We hire out promotional robots by the day for trade fairs and conferences. We need a humanoid robot on a wheeled base that greets guests, and we'll build 40 a year.

1. It has a head, two arms and two legs, in smooth white with dark accents and no cables in view. Only the base has to travel. It recognises faces and speech, and gestures with head and arms.
2. It stands 1.3 to 1.65 m tall, passes an 800 mm doorway with its arms hanging, and is at most 600 mm from front to back.
3. It weighs at most 50 kg. For the van it comes apart into two halves, neither taller than 1 m. A handler with hand tools and no wiring skill does this.
4. It drives at 0.5 m/s on carpet and hard floors, up and down ramps of 1:12, and over square door sills of 8 mm.
5. It runs eight hours on one charge at an average of 60 W, on 24 V.
6. A latching emergency stop to IEC 60947-5-5 halts it within 0.2 m, ramps included. It never restarts by itself. Staff can wheel it away with the power off.
7. It must not drive off a stage.
8. Each hand carries 0.2 kg and reaches at least 400 mm from the shoulder.
9. An arm that meets a guest yields, with at most 25 N at the hand. Moving joints leave 25 mm for a finger.
10. It holds our tablet, 280 × 214 × 7 mm, with USB-C in the middle of a short edge, and charges it in place. The tablet's centre is 1.0 to 1.25 m above the floor.
11. Use is indoors and dry, with a handler nearby.
12. The maker is a small-series machine builder with sheet-metal, machining, welding, printing and paint shops, and the usual suppliers of castings, mouldings, formed plastics, springs, gears, electronics and standard parts.

---

**What has to stay upright**

A tall figure on a short base decides most of this design. I rate the mass at 41 kg, but size drives and brakes for 45 kg, or 441 N. The legs don't walk, so they become two fixed posts inside shells, and everything heavy goes into the base. The 5.2 kg battery sits under the leg bridge, 30 mm above the floor. That should put the centre of mass about 410 mm up and 67 mm ahead of the shoulder axis.

Two driven wheels steer by their speed difference. They stand in shallow arches in the base's sides, 510 mm apart, with a swivel castor in each corner. The simplest layout bolts the drives to the chassis. An 8 mm sill under the front castors then raises the chassis at the wheels by (8 − 1.5) × 380/468 = 5 mm, both tyres leave the floor, and the robot is stuck. So each drive swings in its own cradle on an 8 mm pin. The cradle can drop 3°, which is 195 × tan 3° = 10 mm at the tyre.

On a level floor the weight holds the cradles up against their stops. The tyres carry 441 × 250/380 = 290 N and the rear castors 151 N. In a backward tip the rear castors take all 441 N, up to 139 mm behind the fold of the chassis: 61 N m, or 89 MPa in 456 mm of 3 mm sheet. The stress beside the battery window, where the bridge's feet take over this load, has still to be worked out. The front castors hang 1.5 mm clear, so they take no grip from the tyres and touch only at sills, on ramps or in a forward tip. Each cradle has two springs, compressed 34 mm at 1.3 N/mm, 44 N each. With the drives' own weight they keep about 150 to 180 N on the two tyres while a sill lifts the castors.

A 1:12 ramp asks 37 N, and carpet perhaps 17 N more: 54 × 0.093/2 = 2.5 N m per wheel. The 60 W gearmotors give 7.5 N m. At one turn a second the 186 mm wheel runs at 0.58 m/s.

**Stopping, and moving it afterwards**

Each motor has a spring-applied brake of 0.1 N m ahead of the 50:1 gearbox: 2 × 0.1 × 50/0.093 = 108 N at the floor. From 0.58 m/s that takes 0.07 m on the level and 0.11 m down the ramp. The stop button stands on a boss in the back, at 985 mm. Its two contacts open two relays in series, and nothing restarts until someone presses reset. A locking knob in the rear door lifts both brakes through Bowden cables, without current, and keeps the drives off while it is pulled.

Two floor sensors look ahead of the tyres, with their lenses 129 mm in front of the axle. After a 70 mm stop, 59 mm remain, or 0.1 s of reaction time. Two more look down from the rear door and do for reversing at 0.25 m/s, which the controller has to enforce.

**Posts that come apart**

The posts are 40 mm square aluminium tube with 2 mm walls, welded to flanges on a 5 mm steel bridge. At 45 kg the robot tips under a push of 441 × 220/1,121 = 87 N at the tablet, which puts 87 × 0.96/2 = 42 N m into each foot. The section modulus is 3,670 mm³, so the stress is 11 MPa. The tubes also carry the cables: power, stop circuit and servo bus up the right leg, USB up the left.

The upper body rests on the posts' ends, and two plugs, 35.7 mm square, enter them by 40 mm. A connector inside each post mates blind after the plug has found the tube. With four M5 screws out of the back of the pelvis, the handler lifts the top off and the wiring parts by itself. The halves are about 870 and 790 mm tall, the upper one measured down to its hanging hands.

**Arms that give way**

With the arm level, 0.2 kg at 428 mm asks 0.84 N m. Forearm and hand, about 0.53 kg at 313 mm, add 1.6, and the upper arm brings it to 2.8 N m. I want one servo size throughout, rated 2 N m, so it can't drive the shoulder directly. A 16:40 belt gives 2 × 2.5 × 0.95 = 4.75 N m, and a friction hub slips at 5. The roll servo sits inside the shoulder ball and needs 2.8 × sin 36° = 1.6 of its 2 N m.

At the elbow, a servo across the joint would measure 44 mm from its bottom to its horn. The barrel is 43 mm wide, and the far bearing would still need room. So the servo lies in the upper arm and works a bronze push rod between two 15 mm cranks. Its clutch slips at 1.6 N m against a need of 1.3. That is thin, but a stronger setting would squeeze fingers harder. Bent to 90°, the forearm would close to 12 mm from the sleeve. So the drive stops at 65°, and the groove in which the crank pin runs ends at 68°, where 30 mm remain.

A stretched arm presses hardest on its way down, because its weight helps the motor: (5 + 2.8)/0.428 = 18 N at the hand, and less where the elbow's clutch slips first. With the elbow bent to 65° it is worse. A thrust along the forearm bypasses the elbow's clutch, and its lever about the shoulder is only 163 × sin 65° = 148 mm: 5/0.148 = 34 N, before any help from the arm's weight. At 45° the lever shrinks to 115 mm, and the thrust grows to 43 N. At 30° it is 5/0.082 = 61 N, and it climbs further as the elbow straightens.

The shoulder shaft runs in two 6804 bearings, 35 mm apart at their centres, and is bored 12 mm for the leads. Their plugs measure 8.5 × 6.4 mm, 10.6 across the corners, so they pass singly. Beside the second, only 3.8 mm remain for the first lead's 4 mm, so I need a slimmer lead or a wider bore. Two steel pins stop the shoulder before its leads wind up. The neck pans on a 6810 bearing through 24:48 acetal gears, rated 3.8 N m. Its tilt axis lies 38 mm forward, and its spindle is 20 mm longer than bearing and yoke need, to lift the chin away from the chest. On the shorter spindle a nod of 20° would bring the chin to 11 mm from the chest, and at any height its rim would come to 59 − 78/2 = 20 mm from the neck. So the tilt servo's range ends at 10° either way. There the rim lies 38 + 35 × (cos 10° − sin 10°) = 66 mm from the neck's centre line. That is 27 mm from the neck, and √(21² + 19²) = 28 mm from the edge of the chest's collar. Only the servo holds this limit, so a hand can push the head past it. The tilt yoke needs fixed stops.

**Skins for forty robots**

There are some thirty different shells, most needed 40 or 80 times a year. Moulds would each need draft and a separate piece for every undercut. I print the shells in PA12, 3 mm thick for the most part, then fill and paint them. Collars, ribs and screw wells grow in the same piece. Nylon creeps under screw heads, so steel sleeves carry the clamping load at the servo yokes.

The base shell is the exception: one open shape, 484 × 572 mm. It is vacuum formed in ABS, with 1.5° of draft on the walls and 3° in the boot pockets. Chassis, bridge and cradles are laser-cut steel, bent where needed. Shafts, spacers and housings are turned or milled from aluminium. Motors, servos, bearings, castors, battery, computer and sensors are bought.

**Building and reaching it**

The chassis comes first, with drives, castors and battery. The posts are bolted to the bridge, the base shell goes over them, and four M6 bolts hold the bridge to the chassis. The electronics tray slides in from behind. Boots, shins, knees and thighs slide down the posts, and each takes one screw from the back. Arms are built on the bench with their shoulder drives, then hung under an 8 mm plate. Chest, tablet and head follow. For work on the drives, the door comes off, the brake cables are unhooked from its knob, the tray is unplugged and drawn, the four M6 bolts come out, and the figure lifts off with the base shell.

**Check against the brief**

- Look and behaviour: the cables run inside; display, camera, microphones and speakers are fitted; recognition is to be tested.
- Size: met with the knob in, missed with it out. About 1,500 mm tall, about 640 mm across the hanging arms, 595 mm long over the brake knob. While the knob is pulled, to wheel the robot away, it stands out 14 mm more: 609 mm, or 9 mm over the limit. It has to be sunk into the door by at least that much.
- Mass: met by estimate at 41 to 45 kg as drawn; to be weighed. Ballast, arm covers and a larger battery must share the last 5 kg.
- Two halves under 1 m: met. Whether one handler can lift the upper half isn't shown; its mass has to be added up.
- Speed: met, 0.58 m/s. Ramp: met by calculation.
- Sill of 8 mm: to be tested. From standstill the rear castors need 151 × 0.93 = 140 N, which takes a grip of 0.5 and 6.5 of the rated 7.5 N m. A rolling start helps.
- Eight hours: just reached when new, 24 × 20/60 = 8.0 h, with nothing spare for an ageing battery, which will miss it. The battery has to be larger.
- Stop: not yet shown. The sum gives 0.11 m down the ramp, which leaves 0.09 m for the brakes' delay and the motors' own inertia; the supplier's figures for both have to go in. The button's order must name IEC 60947-5-5. No self-restart and wheeling by hand: met.
- Stage edge: to be tested, on dark carpet and at a slant to the edge; straight ahead, 59 mm remain by calculation.
- Payload and reach: met, 0.2 kg tied to the rigid hand, and 470 mm to the fingertip.
- Yielding arm: missed. The hand of a stretched arm stays within 18 N, but along a forearm bent to 65° it reaches 34 N or more, at 45° 43 N or more, and it climbs further as the elbow straightens. Close to the elbow of a stretched arm it is 7.8/0.163 = 48 N. A hub weak enough for this couldn't lift the arm, so hand and arm need padded covers whose contact switches make it back off below 25 N. Their overrun has to be tested and may cost speed.
- Finger room: missed at the shoulder. The elbow keeps 30 mm, with rounded rims and limited torque, and the chin keeps 27 mm while its servo holds. But as an arm sinks to the robot's side, its sleeve closes to about 8 mm from the shoulder disc, or 5 mm at the end of its travel, and a finger can be pressed there. The disc's rim and the sleeve's top have to be drawn anew to leave 25 mm, without making the robot too wide for the door.
- Tablet: met, centre at 1,121 mm, charged in place.
- Indoor use: met, in dry rooms only, since door and chest have open vents.

Two weaknesses remain. With the wheels blocked, a backward push of 402 × 220/1,121 = 79 N at the tablet tips a robot of 41 kg, so the handler has to stay close. With rear castors and rear wall 70 mm further forward, 55 N would do, so the base takes up nearly all the length allowed. A tipping test, ramp included, has to show how much ballast it needs as well. And the servos have no brakes, so the arms sink when the stop is pressed. That stays open: they need balancing springs, or the buyer has to be asked whether they may sink.

The model that follows has no ballast, no arm covers, no wider gap at the shoulder, no tilt stops, no larger battery and no sunk knob yet. I won't release it before these and the open points above are put right.

design.py (build123d, millimetres) builds the pieces and their assembly, and ends with product, the parts list, where each made piece names the folder of its shop programs. Its other words: bodies: what moves as one, the first standing still; joins: how the copies of a body hold; joints: a tree, each at 0 in the pose drawn; stops: copies that meet at the end of a range; loops: pins that close a linkage; couples: gears, screws, belts and cables; rolls: how it runs on the floor; springs: their two ends; cables: drawn only; order: each copy with the way it comes from, and how far; show: about six seconds of the product at work; along: threaded on before the wire is fixed; yearly: how many are made in a year; spec: the ratings, loads, sizes and flows of such a product; drives: what moves each axis; tools: tool points with their payload. Part 1 of 5:

FILE: design.py
"""Humanoid event robot on a wheeled base. It faces -y; +x is its left."""
import functools
import math
from bisect import bisect
from collections import defaultdict, namedtuple
from itertools import accumulate

from build123d import *


X, Y, Z = Vector(1, 0, 0), Vector(0, 1, 0), Vector(0, 0, 1)
SIDES = (1, -1)  # left, right
PITCH = {2.5: 0.45, 3: 0.5, 4: 0.7, 5: 0.8, 6: 1, 8: 1.25, 10: 1.5}
CLEAR = {2.5: 2.9, 3: 3.4, 4: 4.5, 5: 5.5, 6: 6.6, 8: 9, 10: 11}
PILOT = {2.2: 1.7, 2.9: 2.3, 3.5: 2.7}  # for tapping screws
CLINCH_D = 5.4  # for self-clinching nuts M4
SINK = 2.24  # the head of ISO 10642, in diameters
Holes = namedtuple("Holes", "kind d points way depth through", defaults=[True])  # kind: drill, ream, tap, or sink for a countersunk screw of that size; they start at points and run along way


def grid(xs, ys, zs):
    return [Vector(x, y, z) for x in xs for y in ys for z in zs]


def pm(size, middle=0):
    return middle - size, middle + size


def circle(d, count, z, first=45):
    return [Vector(d / 2, 0, z).rotate(Axis.Z, first + 360 * k / count) for k in range(count)]


# ---------------------------------------------------------------- skeleton

WALL = 3  # of every shell
WHEEL_D, WHEEL_W, WHEEL_X, WHEEL_Y = 186, 40, 255, -197
AXLE_Z = WHEEL_D / 2
LEG_X, LEG_Y, KNEE_Z = 122, -35, 590
SHOULDER_X, SHOULDER_Z, SPLAY = 238, 1186, 6
UPPER_ARM, FOREARM, HAND_L = 163, 190, 117
TILT_Y, TILT_Z = -38, 1320
NECK_LIFT = 20  # neck sleeve, tilt yoke and head are drawn so far below their places
PAN, TILT, ARM_PITCH, ARM_ROLL, ELBOW, WRIST, DROOP = (-60, 60), (-10, 10), (-30, 110), (-3, 30), (0, 65), (-90, 90), (-3, 0)

# ---------------------------------------------------------------- skin
# Rows are (z, x0, x1, y0, y1, fullness). Leg rows lie about the left leg's axis; head and toe rows run along y.

BASE_W, BASE_FRONT, BASE_REAR, BASE_R, BASE_Z, BASE_EDGE = 484, -352, 220, 46, 28, 11
BASE_DRAFT = 1.5  # the walls are meant to look upright, and air blows the shell off its tool
DECK_LOW, DECK_HIGH, STEP_FOOT, STEP_TOP, NOSE_R = 174, 248, -18, -104, 52
POCKET_W, POCKET_Y, POCKET_Z, POCKET_DRAFT, POCKET_EDGE, POCKET_FOOT = 174, (-288, 62), 164, 3, 5, 2
ARCH_R = WHEEL_D / 2 - 2
SLOT = [(-360, 140), (-295, 140), (-263, 194), (-360, 194)]  # side view
SLOT_R, BAND_T = 16, 2
RAMP = [(-310, 170), (-310, 200), (-262, 200, 10), (-234, 152), (-270, 152)]  # the pockets' floor rises over the slot
SCAN_SLIT, SCAN_Y, SCAN_Z = (120, 8), -256, 160
HATCH, HATCH_Z, DOOR, DOOR_SCREWS = (366, 88, 6), 110, (392, 100, 2), grid(pm(190), pm(30), [0])  # in the rear wall
SWITCH_AT, CHARGE_AT, SWITCH_D, CHARGE_D = (60, -28), (-60, -28), 20, 12  # in the door, whose y runs down
RESET_AT, RESET_D, SONARS, SONAR_D, SONAR_L = (0, -28), 16, [(x, -28) for x in pm(133)], 18, 36  # likewise
RELEASE_AT, RELEASE_D, RELEASE_L, RELEASE_PULL, REAR_CLIFFS = (97, -28), 18, 42, 14, [(x, -28) for x in pm(167)]  # the brakes' hand release and two floor sensors

ANKLE = [(POCKET_Z - 8, -81, 81, -178, 90, (3.4, 4)), (250, -82, 80, -170, 90, (3.4, 4)), (300, -83, 78, -146, 89, (3.8, 4)),
         (340, -85, 76, -111, 88, (4.5, 4)), (370, -86, 73, -88, 87, (4.5, 4)), (428, -88, 67, -42, 86, (4, 4))]
TOE = [(-248, -73, 73, 66, 288, 2.6), (-105, -79, 79, 52, 297, 2.6)]
TOE_NOSE = 84
TOE_BAND = [(-190, 300), (-166, 308), (-108, 196), (-132, 188)]  # side view
CRESCENT = [(-46, 339), (0, 333), (46, 339), (0, 308)]  # front view: tip, top, tip, bottom
TRIM_T = 1.5
ANKLE_CAP = (-36, 226, 36)  # y, z and diameter of the dark cap on the outer side
HEEL_DISH = (16, 335, 46)  # y, z and diameter of the dimple on the inner side
SHIN = [(305, -98, 98, -111, 98, (2.8, 2.6)), (590, -53, 55, -70, 60, 2.6)]
SHIN_HEM = [(-130, 372), (-84, 372, 70), (-12, 314, 60), (46, 314, 18), (46, 431, 8), (130, 431), (130, 280), (-130, 280)]
SHIN_HEEL = [(-92, 300), (-70, 372), (-34, 431, 14), (130, 431), (130, 300)]  # cut from the inner side
SHIN_SIDE_DIP = [(-76, 600), (-58, 578), (-5, 546, 44), (44, 578), (66, 600)]
SHIN_FRONT_DIP = [(-58, 600), (-44, 578), (0, 542, 40), (44, 578), (58, 600)]
KNEE_D, KNEE_L, KNEE_NECK, KNEE_REACH = 80, 94, 70, 62
THIGH = [(624, -66, 66, -77, 72, 3.5), (804, -52, 63, -57, 62, 3), (872, -47, 62, -52, 58, 3)]
THIGH_TOP = [(-90, 772), (8, 772, 50), (44, 816), (44, 900), (-90, 900)]  # front view
THIGH_LOBE = [(-64, 770), (-34, 866, 36), (42, 866, 36), (68, 770)]  # side view
THIGH_ARCH, THIGH_ARCH_R = 8, 200
FILLER, FILLER_R = (98, 104), 36
PELVIS = [(790, -178, 178, -141, 76, (3.2, 2.7)), (904, -179, 179, -133, 73, (3.2, 2.7))]
PELVIS_EDGE, NICHE_X = 28, 145
BELLY = [(877, -155, 155, -101, 34, 3), (940, -146, 146, -91, 35, 3), (985, -145, 145, -85, 43, 3), (1040, -167, 167, -86, 62, (3, 3.1)),
         (1100, -184, 184, -87, 73, (3, 3.2)), (1145, -184, 184, -85, 76, (3, 2.9))]
CHEST = [(1040, -178, 178, -98, 71, (3, 3.1)), (1100, -195, 195, -99, 82, (3, 3.1)), (1160, -199, 199, -94, 87, (3, 2.8)), (1208, -198, 198, -79, 86, (3, 2.3)),
         (1238, -186, 186, -58, 72, (2.6, 2.2)), (1254, -140, 140, -32, 68, 2.1), (1265, -96, 96, -8, 64, 2), (1274, -62, 62, 14, 60, 2)]
CREASE = [(-220, 1152), (-130, 1076, 200), (0, 1044, 250), (130, 1076, 200), (220, 1152), (220, 1000), (-220, 1000)]  # front view
CREASE_LAP = 10
ARMPIT = [(-4, 1160), (-4, 1100, 14), (28, 1100, 14), (28, 1160)]  # side view of the opening under each arm
SEAT_X, SEAT_D, SEAT_T, SEAT_BORE = 188, 118, 8, 58
NECK_D, NECK_Z, NECK_WEB = 78, (1245, 1302), 1292
NECK_BLEND = [(1228, -130, 130, -61, 58, 2), (1246, -100, 100, -53, 58, 2), (1258, -68, 68, -48, 57, 2), (1268, -50, 50, -45, 52, 2), (1280, -45, 45, -44, 46, 2)]  # the chest flows up into the neck
TABLET, TABLET_R, SCREEN, TABLET_AT, TABLET_LEAN, TABLET_RIM = (290, 224, 9), 11, (242, 182), (0, -139, 1121), 23.5, 2
TABLET_BODY, BEZEL_LIP = (280, 214, 7), 2.5  # the tablet itself, inside its black bezel
HEAD = [(-100, -92, 92, 1279, 1440, (2.5, 4)), (-35, -113, 113, 1280, 1476, (2.6, 3.6)), (-3, -118, 118, 1284, 1483, (2.7, 3.2)),
        (30, -113, 113, 1298, 1481, (2.7, 3.5)), (84, -94, 94, 1346, 1479, (2.7, 4.2))]
CHIN, HEAD_EDGE, HEAD_SEAM = 42, 16, -3
FACE_Y, FACE_Z, WINDOW, WINDOW_R, WINDOW_BOW = -67, 1397, (186, 94, 3), 13, 1.5
FACE_CUT = [(-52, 1490), (FACE_Y, 1452, 30), (FACE_Y, 1349), (-112, 1312), (-130, 1490)]  # side view
CAMERA_Z, CAMERA_D = 1451, 7
VENT_AT, VENT_D, VENT_SLITS, VENT_SLIT_R, VENT_SLIT_W = Vector(98, -28, 1416), 5, 6, (7, 18), 2  # a rosette in each temple vents the head
THROAT = (150, 146)  # opening under the head
BALL_R, BALL_SLOT, BALL_SLOT_END = 51, 35, 66  # the slot's width, and its end in degrees from straight down
DISC_D, DISC_T, RING_D, RING_T = 115, 9, 119, 3
SLEEVE_TOP, SLEEVE_HEM, SLEEVE_D = -41, -129, (68, 78)
SLEEVE_ARCH, HEM_T = 14, 4.5
BARREL_D, BARREL_W, CAP_T, BARREL_SEAM, CAP_RING_D, GROOVE = 61, 43, 7.2, 14, 48, 0.8  # GROOVE: the depth of a styling line
WRIST_RING = (62, 6)
CUFF = -FOREARM + WRIST_RING[1]
FOREARM_ROWS = [(-160, -48, 48, -53, 53, 2.2), (-120, -44.5, 44.5, -48, 48, 2.1), (-33, -37, 37, -35, 37, 2)]
CUFF_ROWS = [(CUFF, -45, 45, -50, 50, 2.2), (-150, -45, 45, -49, 49, 2.2)]  # the dome that stands out of the forearm's hem
CUFF_EDGE, FOREARM_RIM = 22, 5
HAND = [(-HAND_L, -27, 27, -42, 42, 4), (-75, -29.5, 29.5, -48, 48, 4), (-35, -29.5, 29.5, -52, 52, 4), (0, -29, 29, -52, 52, 4)]
HAND_NOTCH = [(-7, -140), (-19, -70, 40), (-17, -42, 12), (11, -42, 12), (11, -140)]  # front view; +x is outward
HUB_D, HUB_W, SPOKES, SPOKE_W, SPOKE_R, HUB_CAP_D = 108, 32, 14, 4.4, (21, 46), 34

# ---------------------------------------------------------------- base frame and drives

STEEL_T, CHASSIS_W, CHASSIS_R, FLOOR_Z, LEDGE_Z = 3, 456, 36, 33, 69  # FLOOR_Z, LEDGE_Z: top faces
FRONT_GAP = 1.5  # the front castors hang so far over a level floor, and take no weight from the tyres
FRONT_LEDGE_Z, FRONT_LEDGE_W, FRONT_RISER, FRONT_RISER_W = LEDGE_Z + FRONT_GAP, 376, -249, 340
CHASSIS = [(y, z - STEEL_T / 2) for y, z in ((-320, FRONT_LEDGE_Z), (FRONT_RISER, FRONT_LEDGE_Z), (FRONT_RISER, FLOOR_Z), (44.5, FLOOR_Z), (44.5, LEDGE_Z), (210, LEDGE_Z))]
CASTOR_D, CASTOR_W, CASTOR_TRAIL, CASTOR_Z = 60, 34, 15, LEDGE_Z - STEEL_T
CASTORS = grid(pm(140), [-300], [CASTOR_Z + FRONT_GAP]) + grid(pm(190), [168], [CASTOR_Z])
CRADLE_W, CRADLE_Z, MOTOR_X = 84, 49, CHASSIS_W / 2 - STEEL_T  # the wheel cradle's inside width and floor, and the gear motor's face
MOTOR_SQ, MOTOR_PCD, MOTOR_PILOT, MOTOR_L, BRAKE_D = 80, 94, 46, (54, 62, 28), 60  # lengths of gearbox, motor and brake
AXLE_D, AXLE_COLLAR, AXLE_SEAT, AXLE_END, KEY = 15, 5, 24, 41.5, (5, 5, 14)  # from the motor's face
BRAKE_LEVER, BRAKE_ANCHOR = 45, 36  # the release cable's eye lies so far over the axle, and its sheath ends so far behind
PIVOT_X, PIVOT_Z, PIVOT_BLOCK, PIVOT_D = 60, 62, (20, CRADLE_W - 0.6, 40), 8  # the cradle's hinge
BUSH = (8, 12, 20)
SPRING = dict(wire=1.6, outer=20, active_coils=8, free_length=78, fitted_length=44)
SPRING_X, SPRING_Y, SPRING_POST_D, SPRING_FOOT_D = 204, 57, 10, 18  # a post stands so far before and behind each motor
DRIVER, DRIVERS_AT = (36, 64, 28), grid(pm(23), [-190], [FLOOR_Z])
CLIFF_D, CLIFF_L, CLIFF_NOSE, CLIFF_EYE = 18, 24, 22, 15  # a floor sensor: behind and before its panel, and its side lens
CLIFF_X, CLIFF_Y, CLIFF_Z, CLIFF_BRACKET_W, CLIFF_SPLAY = 211, -311, 52, 32, (40, 30)  # front and rear ones look so many degrees outward, into the tyres' tracks
BRIDGE_T, BRIDGE_Y, BRIDGE_X, BRIDGE_FOOT = 5, (-100, 36), 183, 226
BRIDGE_Z = POCKET_Z - WALL
HORN_X, HORN_LOW, HORN_PROP = 157, 135, (-276, -256)  # the bridge's corners run on over the motors, bear the deck, and stand on the front ledge
BRIDGE = [(x, z) for s in (-1, 1) for x, z in ((s * BRIDGE_FOOT, FLOOR_Z + BRIDGE_T / 2), (s * BRIDGE_X, FLOOR_Z + BRIDGE_T / 2), (s * BRIDGE_X, BRIDGE_Z - BRIDGE_T / 2))[::-s]]
BRIDGE_BOLTS = grid(pm(213), (-85, 21), [FLOOR_Z - STEEL_T])
DECK_SCREWS = grid(pm(LEG_X), (-91, 24), [POCKET_Z])
BATTERY, BATTERY_Y, BATTERY_Z, BATTERY_PLATE = (270, 120, 100), -32, FLOOR_Z - STEEL_T, (344, 140)
BATTERY_SCREWS = grid(pm(158), pm(45, BATTERY_Y), [FLOOR_Z])
STRAP_T, STRAP_W, STRAP_END, PAD, PAD_GAP = 2, 40, 166, (200, 36, 5), 3.4
STRAP = [(s * x, BATTERY_Z + z + STRAP_T / 2) for s in (-1, 1) for x, z in ((STRAP_END, 0), (136.5, 0), (136.5, BATTERY[2] + PAD_GAP))[::-s]]
STRAP_SCREWS = grid(pm(155), [BATTERY_Y], [BATTERY_Z + STRAP_T])
TRAY, TRAY_Y, TRAY_Z, RAIL_X, RAIL_T = (358, 86, 3), 91, 91, 135, 8  # the tray slides out between the rear castors' nuts
TRAY_FRONT, TRAY_REAR = TRAY_Y - TRAY[1] / 2, 136
RAIL_SCREWS, TRAY_SCREWS = grid(pm(RAIL_X), (66, 116), [LEDGE_Z]), grid(pm(RAIL_X), [TRAY_REAR], [77])
CONVERTER, CONVERTER_X, BOX_EARS = (40, 64, 24), -158, 37
BASE_BOARD, BASE_BOARD_X, COMPUTER, COMPUTER_X = (170, 78), -47, (85, 56), 88
BOARD_T, BOARD_EDGE, STANDOFF_L, EAR_T, PANEL_NUT_T, WASHER_T, RECEIVER_Y = 1.6, 4, 10, 3, 3, 1.6, -130
SCAN_BRACKET = [(-296, FRONT_LEDGE_Z + 1), (-277, FRONT_LEDGE_Z + 1), (-277, SCAN_Z - 25), (-241, SCAN_Z - 25)]
SCAN_FEET, SCAN_SCREWS = grid(pm(18), [-289], [FRONT_LEDGE_Z + 2]), grid(pm(24), [SCAN_Y], [SCAN_Z - 24])

# ---------------------------------------------------------------- legs and torso frame

POST, POST_WALL, HIP_Z = 40, 2, 872
FLANGE, FLANGE_T, FLANGE_BOLTS = 92, 6, 70
DECK_HOLE = (FLANGE + 3, FLANGE + 3, 7)
PLUG_L, PLUG_BOLTS, PLUG_BORE, PLUG_LEAD, GROMMET_D = 40, 24, 18, 1, 21
PLUG_PIN_Z = (-12, -30)
SEAT_TOP, SEAT_L, SEAT_SCREW = 800, 24, -16  # the block inside each post that holds the waist plug upright
PLUG_SCREWS = grid(pm(LEG_X), [LEG_Y + POST / 2], [HIP_Z + z for z in PLUG_PIN_Z])
COLLAR, COLLAR_FIT = 47, 40.6
COLLAR_Z = dict(boot=(392, 426), shin=(460, 510), thigh=(680, 730))
POST_SCREWS = dict(boot=404, shin=485, knee=KNEE_Z + 10, thigh=705)
PLATE_T, TOP_T, TOP_Z = 5, 8, 1216  # TOP_Z: under the shoulder plate
HIP_PLATE = [(-144, -62, 8), (-90, -84, 20), (90, -84, 20), (144, -62, 8), (144, -8, 8), (80, 24, 20), (-80, 24, 20), (-144, -8, 8)]
WAIST_SCREWS = grid(pm(80), (-70, 8), [HIP_Z + PLATE_T])
UPRIGHT, UPRIGHT_X = (20, 40), 50
UPRIGHT_L = TOP_Z - HIP_Z - PLATE_T
SHEET_T = 3
FRONT_PLATE = [(-62, 946, 6), (62, 946, 6), (62, 1060, 10), (80, 1082, 6), (80, 1198, 6), (-80, 1198, 6), (-80, 1082, 6), (-62, 1060, 10)]
FRONT_NUTS, BACK_NUTS = grid(pm(UPRIGHT_X), [-20], (960, 1130)), grid(pm(UPRIGHT_X), [20], (1086, 1140))
CHEST_SCREWS, BACK_SCREWS = grid(pm(70), [-20 - SHEET_T], (1096, 1188)), grid(pm(70), [20 + SHEET_T], (1096, 1162))
STEM, STEM_Z = (40, 56), 1132
STEM_SCREWS = grid(pm(12), [-20 - SHEET_T], pm(19, STEM_Z))
SPEAKERS, SPEAKER_D, SPEAKER_EARS = grid(pm(104), [-72], [1145]), 44, 28
AMPLIFIER, AMPLIFIER_Z, LEAD_HOLE_Z = (60, 44, 18), 1000, 962
SERVO_SUPPLY, SERVO_SUPPLY_Z, USB_HUB, USB_HUB_EARS, CHEST_HUB_Z, HEAD_HUB_Z = (90, 56, 26), 1060, (56, 24, 10), 33, 1026, 1410
SERVO_BOARD, SERVO_BOARD_Z = (88, 72), 1114
STOP_AT, STOP_D, STOP_WELL, STOP_NOTCH = (0, 50, 985), 22, 42, (3.2, 12.95)  # the well takes a socket of 26 over the nut
SHOULDER_PLATE = [(-177, -22, 5), (-120, -43, 30), (120, -43, 30), (177, -22, 5), (177, 22, 5), (120, 43, 30), (-120, 43, 30), (-177, 22, 5)]

# ---------------------------------------------------------------- joints

SERVO, SERVO_AXIS, SERVO_LUGS, LUG_T = (40, 20, 38), 10, 28, 2.5  # the output lies SERVO_AXIS from one end; the lugs lie SERVO_LUGS above the bottom
LUG_HOLES = grid(pm(24, SERVO_AXIS), pm(5), [0])  # 48 x 10
SERVO_SOCKET, SOCKET_Z = (8.8, 6.4, 6), -11.5  # in each end of a servo, for a 3-pole Nano-Fit plug, which passes a bore of 11; the servo board has the same
HORN_Z, HORN_PCD, SERVO_TRAVEL = 16, 14, 1.5  # a servo's carrier slides so far each way, to tension its belt or set its gears' mesh
CARRIER_SCREWS, CARRIER_POSTS, CARRIER_POST = grid((-38, 46), [0], [0]), grid(pm(27), pm(19), [0]), (7.1, 35)  # the screws lie clear of pulley and pinion
FORK, FORK_T, FORK_W, FORK_REACH = 52, 3, 24, 29  # the U-bracket: inside width, sheet, strip, axis to its back
YOKE_L, YOKE_FOOT, YOKE_D, LEAD_WAY = 43, 4, 54, (-10, 2)
YOKE_SCREWS, NECK_SCREWS = grid(pm(11), pm(19), [0]), grid(pm(19), pm(11), [0])
LIMITER = (6, YOKE_FOOT + WALL, 1)  # outside, length and flange of the steel sleeves that keep these screws' load off the nylon
BLOCK, BLOCK_X, BLOCK_BORE = (44, 44, 52), 134, 42  # shoulder housing
BLOCK_BOLTS = [(x, y) for x in (16, 34) for y in pm(14)]
SHAFT_D, SHAFT_BORE, SHAFT_X, FLANGE_X, DISC_BORE = 20, 12, 75, 192, 22
BELT_PITCH, BIG_TEETH, SMALL_TEETH, BELT_CENTRES, BELT_W, PULLEY_W = 5, 40, 16, 62, 9, 13  # HTD 270-5M-9
ENCODER_X = BLOCK_X - PLATE_T
PULLEY_X = ENCODER_X - SHEET_T - HORN_Z
SLIP_HUB, SLIP_TORQUE = (50, 32, 5, 33), 5  # outside, sleeve, flange, length beyond the flange; N m
ARM_STOP_R, ARM_STOP_D = 21.5, 5  # two pins meet 167 degrees either way from the hanging arm, and keep its leads from winding up
MODULE, WHEEL_TEETH, PINION_TEETH, GEAR_W, GEAR_Z, BACKLASH = 1.5, 48, 24, 9, 1203, 0.12
GEAR_CENTRES = MODULE * (WHEEL_TEETH + PINION_TEETH) / 2
NECK_HOUSING, NECK_PCD, NECK_STOP_R, NECK_STOP_D = (78, 20), 69, 28.5, 6
SPINDLE_PCD, SPINDLE_BORE, SPINDLE_PILOT = 37, 28, (45, 2)
SHELF_Z = GEAR_Z - HORN_Z - SHEET_T
BACK_PLATE = [(20 + SHEET_T / 2, 1076), (20 + SHEET_T / 2, SHELF_Z - SHEET_T / 2), (GEAR_CENTRES + 22, SHELF_Z - SHEET_T / 2)]
BACK_PLATE_W = 160
HEAD_PLATE_Y, HEAD_LEAD_Z = -22, 1383
HEAD_BRACKET = [(TILT_Y - FORK_W / 2, TILT_Z + FORK_REACH + SHEET_T / 2), (HEAD_PLATE_Y + SHEET_T / 2, TILT_Z + FORK_REACH + SHEET_T / 2), (HEAD_PLATE_Y + SHEET_T / 2, 1430)]
FACE_SCREWS, SKULL_SCREWS = grid(pm(91), [HEAD_PLATE_Y], (1386, 1418)), grid(pm(50), [HEAD_SEAM], [1460]) + grid(pm(84), [HEAD_SEAM], [1336])
DISPLAY, DISPLAY_Z, DISPLAY_SCREWS = (164, 97, 8), 1393, grid(pm(58), [HEAD_PLATE_Y], (1386, 1420))
MICS, MICS_AT, MIC_EARS = (56, 16, 6), Vector(0, -22, 1464), 34  # under the crown
MIC_PORTS, MIC_SEAL = grid((-21, -7, 7, 21), [0], [0]), (2, 5, 1)
ROOT, ROOT_END, ROOT_SCREWS = (22, 32), -70, grid([0], pm(10), [-62])
CRANK, ROD_L, LINK_T, UPPER_T = 15, 55, 3, 5
UPPER_SLOT = pm(UPPER_T / 2 + 0.15)
CRANK_AT = Vector(0, CRANK, 0).rotate(Axis.X, 45)
BARREL_SCREWS, BARREL_FLOOR, BALL_SINK, SLEEVE_SEAT = grid([0], pm(9), [20]), 18, 1.6, 14
CRANK_END, LEAD_BORE, ROOT_PILOT = 16, 11, 14  # the crank pin ends in a groove of the barrel; a servo's plug passes the bore
WRIST_BLOCK, WRIST_SCREWS, RING_BOLTS, WRIST_PEG, PEG_D = (44, 28, 29), grid([0], pm(6), [-160]), 12, 22, 8
PIN_HEAD = WRIST_RING[1] + WALL + WRIST_BLOCK[2]
PIN_SHOULDER = PIN_HEAD - 50
PALM, WAVE_GAP = -PIN_SHOULDER + 1, 0.7  # the pin's shoulder ends inside the palm, so that the lock nut sets the wrist's friction


# ---------------------------------------------------------------- sculpted bodies

ALONG_Y = Plane((0, 0, 0), x_dir=(-1, 0, 0), z_dir=(0, 1, 0))
UP = (Align.CENTER, Align.CENTER, Align.MIN)
DOWN = (Align.CENTER, Align.CENTER, Align.MAX)


def section(z, x0, x1, y0, y1, n0, n1):
    """A closed outline at height z. n0 and n1 say how full its y0 and y1 sides are: 2 is an ellipse, 6 nearly square."""
    x, y, fine = (x0 + x1) / 2, (y0 + y1) / 2, []
    for k in range(721):
        s, c = math.sin(k * math.pi / 360), math.cos(k * math.pi / 360)
        n = n1 if c > 0 else n0
        r = (abs(s) ** n + abs(c) ** n) ** (-1 / n)
        fine.append((x - (x1 - x) * r * s, y + (y1 - y) * r * c))
    run = [0, *accumulate(math.dist(a, b) for a, b in zip(fine, fine[1:]))]
    points = []
    for k in range(28):
        s = run[-1] * k / 28
        i = bisect(run, s) - 1
        t = (s - run[i]) / (run[i + 1] - run[i])
        points.append(Vector(*(a + (b - a) * t for a, b in zip(fine[i], fine[i + 1])), z))
    return Wire([Edge.make_spline(points, periodic=True, parameters=list(range(29)))])


def rounded(first, second, depth, how):
    """Rows that close an end over depth: as a "dome", or "flat" with an edge of that radius."""
    out = []
    for f in (0.15, 0.4, 0.6, 0.8, 0.93, 1):
        t = depth * (1 - math.sqrt((1 - f * f) / (1 - 0.15 ** 2))) / (second[0] - first[0])
        z, x0, x1, y0, y1, *full = (a + (b - a) * t for a, b in zip(first, second))
        dx, dy = ((x1 - x0) / 2 * (1 - f), (y1 - y0) / 2 * (1 - f)) if how == "dome" else (abs(depth) * (1 - f),) * 2
        out.append((z, x0 + dx, x1 - dx, y0 + dy, y1 - dy, *full))
    return out


def even(rows):
    """Rows at even steps, on smooth curves that follow the given ones."""
    steps = [math.hypot(b[0] - a[0], max(abs(v - u) for u, v in zip(a[1:5], b[1:5]))) for a, b in zip(rows, rows[1:])]
    rates = [[(v - u) / h for u, v in zip(a, b)] for a, b, h in zip(rows, rows[1:], steps)]
    slopes = [rates[0], *([2 * p * q / (p + q) if p * q > 0 else 0 for p, q in zip(a, b)] for a, b in zip(rates, rates[1:])), rates[-1]]
    out, count = [], min(4 * len(rows) - 5, 22)
    for i in range(count):
        s, k = i * sum(steps) / (count - 1), 0
        while k < len(steps) - 1 and s > steps[k]:
            s, k = s - steps[k], k + 1
        t, h = s / steps[k], steps[k]
        out.append([(1 + 2 * t) * (1 - t) ** 2 * a + t * (1 - t) ** 2 * h * p + t * t * (3 - 2 * t) * b + t * t * (t - 1) * h * q
                    for a, b, p, q in zip(rows[k], rows[k + 1], slopes[k], slopes[k + 1])])
    return [out[0], *([(a + 2 * b + c) / 4 for a, b, c in zip(*three)] for three in zip(out, out[1:], out[2:])), out[-1]]


def sculpt(rows, wall=0, start=None, end=None, at=Plane.XY):
    """A smooth solid through rows (z, x0, x1, y0, y1, n). start, end: (depth, "dome" or "flat") closes that end.
    With wall: the room inside, which runs past an open end."""
    rows = [(*r[:5], *(r[5] if isinstance(r[5], tuple) else (r[5], r[5]))) for r in rows]
    near = [(rows[max(k - 1, 0)], rows[min(k + 1, len(rows) - 1)]) for k in range(len(rows))]
    rows = [(r[0], *(r[i] + wall * math.hypot(1, (b[i] - a[i]) / (b[0] - a[0])) * (1 if i % 2 else -1) for i in range(1, 5)), *r[5:]) for r, (a, b) in zip(rows, near)]
    for way, how in ((1, start), (-1, end)):
        first, *rest = rows[::way]
        first = (first[0] + way * (wall if how else -bool(wall)), *first[1:])
        rows = ((rounded(first, rest[0], way * max(how[0] - wall, 2), how[1]) if how else [first]) + rest)[::way]
    return Solid.make_loft([at * section(*r) for r in even(rows)])


def across(points, x0, x1):
    """A prism along x over a side view (y, z); a third number rounds that corner."""
    return Solid.extrude(Plane.YZ.offset(x0) * polygon(points), (x1 - x0, 0, 0))


def through(points, y0, y1):
    """A prism along y over a front view (x, z)."""
    return Solid.extrude(Plane.XZ.offset(-y0) * polygon(points), (0, y1 - y0, 0))


def polygon(points):
    """A face with corners (u, v) or (u, v, radius)."""
    edges, ends = [], []
    for before, corner, after in zip(points[-1:] + points[:-1], points, points[1:] + points[:1]):
        p = Vector(*corner[:2])
        if len(corner) == 2:
            ends.append((p, p))
            continue
        a, b = (Vector(*before[:2]) - p).normalized(), (Vector(*after[:2]) - p).normalized()
        half = math.radians(a.get_angle(b)) / 2
        ends.append((p + a * corner[2] / math.tan(half), p + b * corner[2] / math.tan(half)))
        edges.append(Edge.make_three_point_arc(ends[-1][0], p + (a + b).normalized() * corner[2] * (1 / math.sin(half) - 1), ends[-1][1]))
    edges += [Edge.make_line(a[1], b[0]) for a, b in zip(ends, ends[1:] + ends[:1]) if (a[1] - b[0]).length > 1e-6]
    face = Face(Wire(edges))
    return face if face.normal_at().Z > 0 else -face


def grown(points, by):
    """The outline moved outward, with its corner radii."""
    area = sum(a[0] * b[1] - a[1] * b[0] for a, b in zip(points, points[1:] + points[:1]))
    out = []
    for before, p, after in zip(points[-1:] + points[:-1], points, points[1:] + points[:1]):
        a, b = Vector(p[0] - before[0], p[1] - before[1]).normalized(), Vector(after[0] - p[0], after[1] - p[1]).normalized()
        shift = (a + b).cross(Z) * math.copysign(1, area) * by / (1 + a.dot(b))
        out.append((p[0] + shift.X, p[1] + shift.Y, *(r + by * math.copysign(1, a.cross(b).Z * area) for r in p[2:])))
    return out


def folded(line, t, r):
    """The section of bent sheet t thick about a middle line, with inside radius r."""
    def side(s):
        points = []
        for k, p in enumerate(line):
            a = (Vector(*p) - Vector(*line[k - 1])).normalized() if k else None
            b = (Vector(*line[k + 1]) - Vector(*p)).normalized() if k < len(line) - 1 else None
            if a is None or b is None:
                points.append(tuple(Vector(*p) + Z.cross(b if a is None else a) * s * t / 2)[:2])
            else:
                points.append((*tuple(Vector(*p) + Z.cross(a + b) * s * t / 2 / (1 + a.dot(b)))[:2], r + t * (a.cross(b).Z * s < 0)))
        return points
    return side(1) + side(-1)[::-1]


def slab(xs, ys, zs):
    return Solid.make_box(xs[1] - xs[0], ys[1] - ys[0], zs[1] - zs[0], Plane((xs[0], ys[0], zs[0])))


def rod(point, way, d, length):
    return Solid.make_cylinder(d / 2, length, Plane(point, z_dir=way))


def turned(profile):
    """A solid of revolution about z from (radius, z) corners."""
    return Solid.revolve(Plane.XZ * polygon(profile), 360, Axis.Z)


def arc_slot(radius, width, first, last):
    ends = [Vector(radius, 0).rotate(Axis.Z, a) for a in (first, (first + last) / 2, last)]
    return Face(Wire([Edge.make_three_point_arc(*ends)]).offset_2d(width / 2))


# ---------------------------------------------------------------- features


def cut(*solids):
    add(list(solids), mode=Mode.SUBTRACT)


def bosses(points, way, d, length, within=None):
    solids = [rod(p, way, d, length) for p in points]
    add([s & within for s in solids] if within else solids)


def drill(points, way, d, depth):
    cut(*[rod(p, way, d, depth) for p in points])


def bore(*tables):
    """Machined holes. A blind thread is drilled three pitches deeper, and a blind reamed hole ends in the drill's point."""
    for h in tables:
        drill(h.points, h.way, CLEAR[h.d] if h.kind == "sink" else h.d, h.depth)
        if h.kind == "sink":
            lead_in(h.points, h.way, h.d, (SINK - 1) * h.d / 2)
        if h.kind == "tap" and not h.through:
            drill(h.points, h.way, h.d - PITCH[h.d], h.depth + 3 * PITCH[h.d])
        if h.kind == "ream" and not h.through:
            cut(*[Solid.make_cone(h.d / 2 - 0.1, 0.1, 0.28 * h.d, Plane(p + h.way * h.depth, z_dir=h.way)) for p in h.points])


def lead_in(points, way, d, size=0.6):
    cut(*[Solid.make_cone(d / 2 + size, d / 2, size, Plane(p, z_dir=way)) for p in points])


def insert_holes(points, way, d):
    """For heat-set inserts 6 long, with room for the screw's tip."""
    drill(points, way, d + 1, 6)
    drill(points, way, d + 0.3, 10)


def shifted(points, by):
    return [p + by for p in points]


# ---------------------------------------------------------------- base shell


@functools.cache
def base_plan(inset, top=DECK_HIGH + 10):
    with BuildPart() as plan:
        with BuildSketch(Plane((0, (BASE_FRONT + BASE_REAR) / 2, BASE_Z))):
            RectangleRounded(BASE_W - 2 * inset, BASE_REAR - BASE_FRONT - 2 * inset, BASE_R - inset)
        extrude(amount=top - BASE_Z, taper=BASE_DRAFT)
    return plan.part


def is_sharp(solid, edge):
    middle = edge.position_at(0.5)
    a, b = (face.normal_at(middle) for face in solid.faces() if any(edge.is_same(e) for e in face.edges()))
    return a.get_angle(b) > 10


@functools.cache
def base_form(inset):
    """The solid under the base's outer face (inset 0) or its inner face (inset WALL)."""
    side = [(BASE_FRONT - 12, 0), (BASE_REAR + 12, 0), (BASE_REAR + 12, DECK_LOW), (STEP_FOOT, DECK_LOW, 30), (STEP_TOP, DECK_HIGH, 30),
            (BASE_FRONT + 42, DECK_HIGH, NOSE_R), (BASE_FRONT - 12, DECK_HIGH - 40)]
    with BuildPart() as form:
        add(base_plan(inset))
        add(across(grown(side, -inset), -BASE_W, BASE_W), mode=Mode.INTERSECT)
        fillet([e for e in form.edges() if e.bounding_box().min.Z > DECK_LOW - 10 and not (e.geom_type == GeomType.LINE and abs(e.tangent_at().X) > 0.9 and BASE_FRONT + 12 < e.center().Y < 0)], BASE_EDGE - inset)
        half, (front, rear) = POCKET_W / 2, POCKET_Y
        with BuildSketch(Plane.XY.offset(POCKET_Z - inset)):
            with Locations([(x, 0) for x in pm(LEG_X)]):
                add(polygon(grown([(-half, front, half - 1), (half, front, half - 1), (half, rear, 42), (-half, rear, 42)], inset)))
        extrude(amount=DECK_HIGH - POCKET_Z + 10, taper=-POCKET_DRAFT, mode=Mode.SUBTRACT)
        fillet([e for e in form.edges() if e.bounding_box().min.Z > DECK_LOW - 5 and is_sharp(form.part, e)], POCKET_EDGE - inset)
        fillet([e for e in form.edges() if abs(e.bounding_box().max.Z - POCKET_Z + inset) < 0.01], POCKET_FOOT + inset)
        add(across(grown(RAMP, -inset), *pm(LEG_X + POCKET_W / 2 + 10)))
    return form.part


REAR_WALL = Plane((0, BASE_REAR - (HATCH_Z - BASE_Z) * math.tan(math.radians(BASE_DRAFT)), HATCH_Z), x_dir=X, z_dir=Y.rotate(Axis.X, BASE_DRAFT))
SLOT_CUT = [SLOT[0], (*SLOT[1], SLOT_R), (*SLOT[2], SLOT_R), SLOT[3]]
ARCH = [(WHEEL_Y - ARCH_R, 0), (WHEEL_Y + ARCH_R, 0), (WHEEL_Y + ARCH_R, AXLE_Z + ARCH_R, ARCH_R), (WHEEL_Y - ARCH_R, AXLE_Z + ARCH_R, ARCH_R)]
BASE_HOLES = [Holes("drill", CLEAR[4], DECK_SCREWS, -Z, WALL + 1),
              Holes("drill", 5.6, [REAR_WALL.from_local_coords(p) for p in DOOR_SCREWS], -REAR_WALL.z_dir, WALL + 1)]


def make_base_shell():
    with BuildPart() as shell:
        add(base_form(0))
        cut(base_form(WALL))
        cut(across(SLOT_CUT, -BASE_W, BASE_W))
        cut(*[across(ARCH, *sorted((s * (BASE_W / 2 - 12), s * BASE_W))) for s in SIDES])
        with BuildSketch(Plane.XY.offset(POCKET_Z)):
            with Locations([(x, LEG_Y) for x in pm(LEG_X)]):
                RectangleRounded(*DECK_HOLE)
        extrude(amount=-WALL, mode=Mode.SUBTRACT)
        with BuildSketch(Plane.XZ.offset(-BASE_REAR - 1)):  # the electronics tray slides out here
            with Locations((0, HATCH_Z)):
                RectangleRounded(*HATCH)
        extrude(amount=12, mode=Mode.SUBTRACT)
        bore(*BASE_HOLES)
    return shell.part


def make_service_door():
    with BuildPart() as door:
        with BuildSketch():
            RectangleRounded(*DOOR[:2], 10)
            with Locations([(x, y) for x in (-130, 0, 130) for y in (-4, 6, 16, 26)]):  # vents
                SlotOverall(80, 4, mode=Mode.SUBTRACT)
        extrude(amount=DOOR[2])
        drill(DOOR_SCREWS, Z, CLEAR[4], DOOR[2])
        for at, d in ((SWITCH_AT, SWITCH_D), (CHARGE_AT, CHARGE_D), (RESET_AT, RESET_D), (RELEASE_AT, RELEASE_D), *((p, SONAR_D) for p in SONARS), *((p, CLIFF_D) for p in REAR_CLIFFS)):
            drill([Vector(at)], Z, d + 0.2, DOOR[2])
    return door.part


BAND = [p[:2] for p in grown(SLOT, -BAND_T / 2)]


def make_slot_band():
    with BuildPart() as band:
        add(across(folded(BAND, BAND_T, SLOT_R - BAND_T), -BASE_W, BASE_W))
        with BuildSketch(Plane((0, (BASE_FRONT + BASE_REAR) / 2, SLOT[0][1]))):
            inset = (SLOT[0][1] + 20 - BASE_Z) * math.tan(math.radians(BASE_DRAFT))
            RectangleRounded(BASE_W - 2 * inset, BASE_REAR - BASE_FRONT - 2 * inset, BASE_R - inset)
        extrude(amount=60, mode=Mode.INTERSECT)
        slant = (Vector(0, *BAND[2]) - Vector(0, *BAND[1])).normalized()
        with BuildSketch(Plane(Vector(0, *BAND[1]) + slant * (SCAN_Z - BAND[1][1]) / slant.Z, x_dir=X, z_dir=X.cross(slant))):
            SlotOverall(*SCAN_SLIT)
        extrude(amount=BAND_T, both=True, mode=Mode.SUBTRACT)
    return band.part


# ---------------------------------------------------------------- legs (the left one; z is the height above the floor)


def collar(low, high, screw_z, within):
    """A square collar round the post, ribs out to the shell, and a well for its screw from behind."""
    add(slab(pm(COLLAR / 2), pm(COLLAR / 2), (low, high)))
    add([s & within for s in (slab(pm(120), pm(1.5), (low, high)), slab(pm(1.5), pm(140), (low, high)))])
    bosses([(0, 0, screw_z)], Y, 13, 140, within)
    cut(slab(pm(COLLAR_FIT / 2), pm(COLLAR_FIT / 2), (low - 5, high + 5)))
    extrude(Plane.XY.offset(low) * Face.make_rect(COLLAR_FIT + 2, COLLAR_FIT + 2), amount=1, taper=45, mode=Mode.SUBTRACT)
    drill([(0, 0, screw_z)], Y, 3.8, 140)
    drill([(0, COLLAR / 2, screw_z)], Y, 8, 140)


@functools.cache
def ankle(wall=0):
    return sculpt(ANKLE, wall, end=(10, "flat"))


@functools.cache
def toe(wall=0):
    return sculpt(TOE, wall, start=(TOE_NOSE, "dome"), at=ALONG_Y)


def crescent(grow=0):
    left, top, right, bottom = (Vector(*p) for p in CRESCENT)
    edges = [Edge.make_three_point_arc(left, top, right), Edge.make_three_point_arc(right, bottom, left)]
    return Solid.extrude(Plane.XZ.offset(80) * Face(Wire(edges)), (0, -100, 0))


@functools.cache
def make_left_boot():
    with BuildPart() as boot:
        add([ankle(), toe()])
        cut(ankle(WALL), toe(WALL))
        cut(slab(pm(120), (-300, 120), (0, POCKET_Z)))
        cut(across([(y - LEG_Y, *rest) for y, *rest in grown(RAMP, 1)], -120, 120))
        collar(*COLLAR_Z["boot"], POST_SCREWS["boot"], ankle(WALL / 2))
        y, z, d = HEEL_DISH
        cut(Solid.make_sphere(160).rotate(Axis.Z, 90).translate((ANKLE[3][1] - 158.4, y, z)))
    return boot.part


def make_right_boot():
    return mirror(make_left_boot(), Plane.YZ)


@functools.cache
def make_left_toe_band():
    with BuildPart() as band:
        add(sculpt(TOE, -TRIM_T - 1, start=(TOE_NOSE, "dome"), at=ALONG_Y) & across(TOE_BAND, -100, 100))
        cut(toe(), ankle())
    return band.part


def make_right_toe_band():
    return mirror(make_left_toe_band(), Plane.YZ)


@functools.cache
def make_left_crescent():
    with BuildPart() as trim:
        add(ankle().translate((0, -TRIM_T, TRIM_T / 2)) & crescent())
        cut(ankle())
    return trim.part


def make_right_crescent():
    return mirror(make_left_crescent(), Plane.YZ)


@functools.cache
def make_left_ankle_cap():
    y, z, d = ANKLE_CAP
    with BuildPart() as trim:
        add(ankle().translate((TRIM_T, 0, 0)) & rod((60, y, z), X, d, 40))
        cut(ankle())
    return trim.part


def make_right_ankle_cap():
    return mirror(make_left_ankle_cap(), Plane.YZ)


@functools.cache
def make_left_shin():
    with BuildPart() as shin:
        add(sculpt(SHIN))
        cut(sculpt(SHIN, WALL))
        cut(across(SHIN_HEM, -120, 120))
        cut(across(SHIN_HEEL, -120, -20))
        cut(ankle(-0.6))
        cut(across(SHIN_SIDE_DIP, -80, 80))
        cut(through(SHIN_FRONT_DIP, -100, 0))
        collar(*COLLAR_Z["shin"], POST_SCREWS["shin"], sculpt(SHIN, WALL / 2))
    return shin.part


def make_right_shin():
    return mirror(make_left_shin(), Plane.YZ)


def make_knee():
    r, half = KNEE_D / 2, KNEE_L / 2
    end = [(0, half), (r - 11 - GROOVE, half), (r - 11, half - GROOVE), (r - 11 + GROOVE, half), (r - 7, half), (r - 1, half - 3, 4), (r, half - 8), (r - 1.5, half - 9), (r - 1.5, half - 10), (r, half - 11)]
    with BuildPart() as knee:
        add(turned(end + [(p[0], -p[1], *p[2:]) for p in end[::-1]]).rotate(Axis.Y, 90))
        Cylinder(KNEE_NECK / 2, 2 * KNEE_REACH)
        Cylinder(r - 4, KNEE_L - 10, rotation=(0, 90, 0), mode=Mode.SUBTRACT)
        Cylinder(KNEE_NECK / 2 - WALL, 2 * KNEE_REACH, mode=Mode.SUBTRACT)
        collar(-20, 20, POST_SCREWS["knee"] - KNEE_Z, rod((-half + 3, 0, 0), X, KNEE_D - 4, KNEE_L - 6))
    return knee.part


@functools.cache
def make_left_thigh():
    hem = THIGH[0][0] + THIGH_ARCH - THIGH_ARCH_R
    with BuildPart() as thigh:
        add(sculpt(THIGH))
        cut(sculpt(THIGH, WALL))
        cut(through(THIGH_TOP, -100, 100))
        cut(slab((0, 100), pm(100), (780, 900)) - across(THIGH_LOBE, -1, 101))
        cut(rod((0, -100, hem), Y, 2 * THIGH_ARCH_R, 200))
        cut(rod((-100, 0, hem), X, 2 * THIGH_ARCH_R, 200))
        collar(*COLLAR_Z["thigh"], POST_SCREWS["thigh"], sculpt(THIGH, WALL / 2))
    return thigh.part


def make_right_thigh():
    return mirror(make_left_thigh(), Plane.YZ)


def make_hip_filler():
    height = PELVIS[0][0] - COLLAR_Z["thigh"][1]
    with BuildPart() as filler:
        with BuildSketch():
            RectangleRounded(*FILLER, FILLER_R)
        extrude(amount=height)
        fillet(filler.edges().group_by(Axis.Z)[-1], 12)
        offset(amount=-2.5, openings=filler.faces().sort_by(Axis.Z)[0])
        Box(COLLAR_FIT, COLLAR_FIT, 3 * height, mode=Mode.SUBTRACT)
    return filler.part


# ---------------------------------------------------------------- pelvis and torso


def make_pelvis():
    ends = dict(start=(PELVIS_EDGE, "flat"), end=(PELVIS_EDGE, "flat"))
    lobe = [(y + LEG_Y, *rest) for y, *rest in THIGH_LOBE]
    niches = lambda wall: [across(grown(lobe, 1.5 + wall), *sorted((s * (NICHE_X - wall), s * 200))) for s in SIDES]
    with BuildPart() as pelvis:
        add(sculpt(PELVIS, **ends))
        cut(sculpt(PELVIS, WALL, **ends).cut(*niches(WALL)))
        cut(*niches(0))
        z, x0, x1, y0, y1, n = BELLY[0]
        cut(Solid.extrude(Face(section(z, x0 - 1, x1 + 1, y0 - 1, y1 + 1, n, n)), Z * 40))
        tops = shifted(WAIST_SCREWS, -Z * PLATE_T)
        bosses(tops, -Z, 14, HIP_Z - PELVIS[0][0] - 2)
        insert_holes(tops, -Z, 4)
        cut(*[slab(pm(COLLAR_FIT / 2, x), pm(COLLAR_FIT / 2, LEG_Y), pm(10, PELVIS[0][0])) for x in pm(LEG_X)])
        drill(PLUG_SCREWS, Y, 10.5, 100)  # with these four screws out, the upper body lifts off the posts, and its waist connectors part by themselves
    return pelvis.part


def make_belly():
    within, foot = sculpt(BELLY, WALL / 2), BELLY[0][0]
    with BuildPart() as belly:
        add(sculpt(BELLY))
        cut(sculpt(BELLY, WALL))
        add([slab(pm(9, p.X), (-120, p.Y + 8) if p.Y < 0 else (p.Y - 8, 60), (foot, foot + 5)) & within for p in WAIST_SCREWS])
        drill(WAIST_SCREWS, Z, CLEAR[4], 5)
        add(through([(x, z + CREASE_LAP, *r) for x, z, *r in CREASE[:5]] + [(220, 800), (-220, 800)], -150, 150), mode=Mode.INTERSECT)
        cut(across(ARMPIT, -200, 200))
        bosses([STOP_AT], -Y, STOP_WELL + 2 * WALL, 14)
        drill([Vector(STOP_AT) - Y * 4], -Y, STOP_WELL, 20)
        drill([STOP_AT], -Y, STOP_D + 0.3, 5)  # panel hole 22 of IEC 60947-5-1, with its notch against turning
        cut(Pos(STOP_AT) * slab(pm(STOP_NOTCH[0] / 2), (-5, 0), (-STOP_NOTCH[1], 0)))
    return belly.part


@functools.cache
def chest(wall=0):
    return sculpt(CHEST, wall, end=(3, "flat"))


@functools.cache
def chest_shell():
    with BuildPart() as shell:
        add([chest(), sculpt(NECK_BLEND)])
        add([rod((s * SEAT_X, 0, SHOULDER_Z), -X * s, SEAT_D, 16) for s in SIDES])
        add(slab(pm(SEAT_X), pm(150), (1000, 1300)), mode=Mode.INTERSECT)
        cut(chest(WALL) & (slab(pm(SEAT_X - SEAT_T), pm(150), (1000, 1300)) + slab(pm(SEAT_X - WALL), pm(150), (1000, SHOULDER_Z - SEAT_D / 2 + 8))))
        cut(through(CREASE, -150, 150))
        drill([(-SEAT_X, 0, SHOULDER_Z)], X, SEAT_BORE, 2 * SEAT_X)
        drill([(0, 0, TOP_Z)], Z, NECK_D + 3, 80)
    return shell.part

def make_chest_front():
    within = chest(WALL / 2)
    with BuildPart() as front:
        add(chest_shell() & slab(pm(200), (-150, 0), (1000, 1300)))
        bosses(CHEST_SCREWS, -Y, 12, 90, within)
        insert_holes(CHEST_SCREWS, -Y, 4)
        ears = [p + Z * dz for p in SPEAKERS for dz in pm(SPEAKER_EARS)]
        bosses(SPEAKERS, -Y, SPEAKER_D + 2, 30, within)  # speakers play from behind the tablet
        bosses(ears, -Y, 11, 30, within)
        cut(*[rod(p, -Y, SPEAKER_D - 4, 30) & chest(WALL) for p in SPEAKERS])
        drill([p + Vector(q.X, 0, q.Y) for p in SPEAKERS for q in [Vector()] + circle(13, 6, 0) + circle(26, 10, 0)], -Y, 3.5, 40)
        drill(ears, -Y, PILOT[2.9], 8)
        cut(slab(pm(STEM[0] / 2 + 1), (-120, -60), pm(STEM[1] / 2 + 1, STEM_Z)))
    return front.part


def make_chest_back():
    with BuildPart() as back:
        add(chest_shell() & slab(pm(200), (0, 150), (1000, 1300)))
        bosses(BACK_SCREWS, Y, 14, 80, chest(WALL / 2))
        drill(BACK_SCREWS, Y, CLEAR[4], 4)
        drill(shifted(BACK_SCREWS, Y * 4), Y, 9, 80)
        with BuildSketch(Plane.XZ.offset(-60)):  # vents over the servo board
            with Locations([(0, z) for z in range(1110, 1151, 10)]):
                SlotOverall(70, 4)
        extrude(amount=-40, mode=Mode.SUBTRACT)
    return back.part


TABLET_FRAME = Location(TABLET_AT, (90 - TABLET_LEAN, 0, 0))  # z = 0 is the bezel's face
BEZEL_SCREWS = grid((-100, 0, 100), pm((TABLET[1] + TABLET_BODY[1] + 0.6) / 4), [-TABLET[2]])
TABLET_KEY = Vector(TABLET_BODY[0] / 2, 80, TABLET_BODY[2] / 2 - TABLET[2])  # its power key, pressed with a pin
TABLET_PLUG = (-TABLET_BODY[0] / 2 - 3.8, 16)  # end and width of the room for its flat USB-C plug


def make_tablet_bezel():
    (w, h, t), (width, height, depth) = TABLET, TABLET_BODY
    with BuildPart() as bezel:
        with BuildSketch():
            RectangleRounded(w, h, TABLET_R)
            RectangleRounded(width - 2 * BEZEL_LIP, height - 2 * BEZEL_LIP, TABLET_R - 5, mode=Mode.SUBTRACT)
        extrude(amount=-t)
        chamfer(bezel.faces().sort_by(Axis.Z)[-1].inner_wires()[0].edges(), 1)
        with BuildSketch(Plane.XY.offset(-t)):
            RectangleRounded(width + 0.6, height + 0.6, TABLET_R - 3)
        extrude(amount=depth, mode=Mode.SUBTRACT)
        cut(slab((TABLET_PLUG[0], 0), pm(TABLET_PLUG[1] / 2), (-t, depth - t)))
        drill([TABLET_KEY], X, 3, 10)
        drill(BEZEL_SCREWS, Z, PILOT[2.2], 7.5)
    return bezel.part


def make_tablet_cradle():
    w, h, t = TABLET
    glass = Plane(TABLET_FRAME)
    behind = Solid.make_box(400, 400, 300, Plane(TABLET_FRAME * Pos(-200, -200, -300 - t - 1)))
    with BuildPart() as cradle:
        with BuildSketch(glass):
            RectangleRounded(w + 2 * TABLET_RIM + 0.6, h + 2 * TABLET_RIM + 0.6, TABLET_R + TABLET_RIM)
        extrude(amount=-t - WALL)
        fillet(cradle.faces().sort_by(Axis(glass.origin, glass.z_dir))[0].edges(), 2.5)
        with BuildSketch(glass):
            RectangleRounded(w + 0.6, h + 0.6, TABLET_R)
        extrude(amount=-t, mode=Mode.SUBTRACT)
        end = STEM_SCREWS[0].Y
        add(slab(pm(STEM[0] / 2), (-160, end), pm(STEM[1] / 2, STEM_Z)) & behind)
        cut(slab(pm(STEM[0] / 2 - 4), (-150, end - 11), pm(STEM[1] / 2 - 4, STEM_Z)) & behind.translate(glass.z_dir * 1.5))
        insert_holes(STEM_SCREWS, -Y, 4)
        drill([(0, end, STEM_Z)], -Y, 18, 12)
        cut(TABLET_FRAME * slab((TABLET_PLUG[0], 0), pm(6), (-t - 1.2, 1 - t)))  # for the flat charging lead
        drill([glass.from_local_coords(TABLET_KEY)], X, 3, 10)
        drill([glass.from_local_coords(p) for p in BEZEL_SCREWS], -glass.z_dir, 2.5, WALL)
    return cradle.part


def make_neck_sleeve():
    r, (low, high), web = NECK_D / 2, NECK_Z, NECK_WEB
    with BuildPart() as sleeve:
        add(turned([(r, low), (r, high, 2), (r - WALL, high), (r - WALL, web), (SPINDLE_BORE / 2, web), (SPINDLE_BORE / 2, web - WALL), (r - WALL, web - WALL), (r - WALL, low)]))
        drill(shifted(NECK_SCREWS, Z * web), -Z, LIMITER[0] + 0.1, WALL)
    return sleeve.part


# ---------------------------------------------------------------- head


@functools.cache
def skull(wall=0):
    return sculpt(HEAD, wall, start=(CHIN, "dome"), end=(HEAD_EDGE, "flat"), at=ALONG_Y)


def window_outline(grow=0):
    """The face window: a rounded oblong whose four sides bow outward."""
    w, h = WINDOW[0] / 2 + grow, WINDOW[1] / 2 + grow
    corners = [Vector(x * (w - WINDOW_BOW), y * (h - WINDOW_BOW)) for x, y in ((1, 1), (-1, 1), (-1, -1), (1, -1))]
    middles = [Vector(0, h), Vector(-w, 0), Vector(0, -h), Vector(w, 0)]
    face = Face(Wire([Edge.make_three_point_arc(a, m, b) for a, m, b in zip(corners, middles, corners[1:] + corners[:1])]))
    return face.fillet_2d(WINDOW_R + grow, face.vertices())


FACE = Plane((0, FACE_Y, FACE_Z), x_dir=X, z_dir=-Y)
MIC_SCREWS = [MICS_AT + X * x for x in pm(MIC_EARS)]


def throat():
    cut(Solid.extrude(Plane.XY.offset(1260) * polygon([(x * THROAT[0] / 2, y * THROAT[1] / 2, 54) for x, y in ((1, 1), (-1, 1), (-1, -1), (1, -1))]), Z * 72))


def make_head_front():
    within = skull(WALL / 2)
    with BuildPart() as front:
        add(skull() & slab(pm(150), (-150, HEAD_SEAM), (1200, 1500)))
        cut(across(FACE_CUT, -150, 150))
        extrude(FACE * window_outline(2.5), amount=-18)
        bosses([(0, FACE_Y - 1, CAMERA_Z)], Y, CAMERA_D + 4, 10)
        cut(skull(WALL) - across(grown(FACE_CUT, 7), -150, 150))
        extrude(FACE * window_outline(0.3), amount=-1, mode=Mode.SUBTRACT)
        cut(slab(pm(78), (FACE_Y, FACE_Y + 8), pm(42, DISPLAY_Z + 2)))
        cut(slab(pm(DISPLAY[0] / 2 + 0.5), (FACE_Y + 7, HEAD_PLATE_Y), pm(DISPLAY[1] / 2 + 0.5, DISPLAY_Z)))
        bosses(FACE_SCREWS, -Y, 10, HEAD_PLATE_Y - FACE_Y - 6, within)
        insert_holes(FACE_SCREWS, -Y, 3)
        bosses(SKULL_SCREWS[:2], -Y, 10, 50, within)
        bosses(SKULL_SCREWS[2:], -Y, 10, 30, within)
        add([slab(pm(1.5, p.X), (p.Y - 30, p.Y), (1290, p.Z)) & within for p in SKULL_SCREWS[2:]])
        insert_holes(SKULL_SCREWS, -Y, 3)
        drill([(0, FACE_Y - 1, CAMERA_Z)], Y, CAMERA_D + 0.4, 20)
        cut(slab(pm(13), (FACE_Y + 9, FACE_Y + 30), pm(4.5, CAMERA_Z)))
        add(slab(pm(MIC_EARS + 6), pm(MICS[1] / 2, MICS_AT.Y), (MICS_AT.Z, 1500)) & within)  # each microphone is sealed to a port of its own
        drill(shifted(MIC_PORTS, MICS_AT), Z, MIC_SEAL[0], 30)
        drill(shifted(MIC_PORTS, MICS_AT), Z, MIC_SEAL[1] + 0.4, MIC_SEAL[2])
        drill(MIC_SCREWS, Z, PILOT[2.9], 7.5)
        with BuildSketch(*[Plane((s * VENT_AT.X, VENT_AT.Y, VENT_AT.Z), x_dir=Z, z_dir=X * s) for s in SIDES]):
            Circle(VENT_D / 2)
            with PolarLocations(sum(VENT_SLIT_R) / 2, VENT_SLITS):
                SlotOverall(VENT_SLIT_R[1] - VENT_SLIT_R[0], VENT_SLIT_W)
        extrude(amount=25, mode=Mode.SUBTRACT)
        throat()
    return front.part


def make_head_back():
    with BuildPart() as back:
        add(skull() & slab(pm(150), (HEAD_SEAM, 150), (1200, 1500)))
        cut(skull(WALL))
        bosses(SKULL_SCREWS, Y, 11, 100, skull(WALL / 2))
        drill(SKULL_SCREWS, Y, CLEAR[3], 4)
        drill(shifted(SKULL_SCREWS, Y * 4), Y, 7, 100)
        throat()
    return back.part


def make_face_window():
    with BuildPart() as window:
        extrude(window_outline(), amount=WINDOW[2])
    return window.part


# ---------------------------------------------------------------- arm shells (origin on the joint; +x is outward)

DISC_X = FLANGE_X - SHOULDER_X
BALL_SCREWS = [Vector(DISC_X + DISC_T + 5, 0, BALL_R).rotate(Axis.X, a) for a in (0, *pm(148))]  # one on top


def radial(p):
    return Vector(0, p.Y, p.Z).normalized()


def make_shoulder_disc():
    r, lip = DISC_D / 2, BALL_R - WALL - 0.3
    with BuildPart() as disc:
        add(turned([(DISC_BORE / 2, 0), (r, 0), (r, DISC_T, 4), (lip, DISC_T), (lip, DISC_T + 9), (lip - 0.7, DISC_T + 10), (lip - 4, DISC_T + 10), (lip - 4, WALL + 2), (lip - 6, WALL), (DISC_BORE / 2, WALL)])
            .rotate(Axis.Y, 90).translate(X * DISC_X))
        cut(slab((DISC_X + DISC_T, 0), pm(BALL_SLOT / 2), (-r, -30)))
        drill([(DISC_X, p.X, p.Y) for p in YOKE_SCREWS], X, LIMITER[0] + 0.1, WALL)
        for p in BALL_SCREWS:
            drill([p], -radial(p), PILOT[2.2], 9)
    return disc.part


def ball_form(r):
    return (Solid.make_sphere(r, angle1=0) + Solid.make_cylinder(r, -DISC_X - DISC_T, Plane.XY.offset(DISC_X + DISC_T))).rotate(Axis.Y, 90)


def make_shoulder_ball():
    end = Vector(0, 0, -80).rotate(Axis.Y, -BALL_SLOT_END)
    with BuildPart() as ball:
        add(ball_form(BALL_R))
        cut(ball_form(BALL_R - WALL))
        cut(through([(0, 0), (end.X, end.Z), (end.X, -80), (-60, -80), (-60, 0)], *pm(BALL_SLOT / 2)))
        for p in BALL_SCREWS:
            drill([p], -radial(p), 2.5, 5)
            drill([p + radial(p)], -radial(p), 4.8, BALL_SINK + 1)
    return ball.part
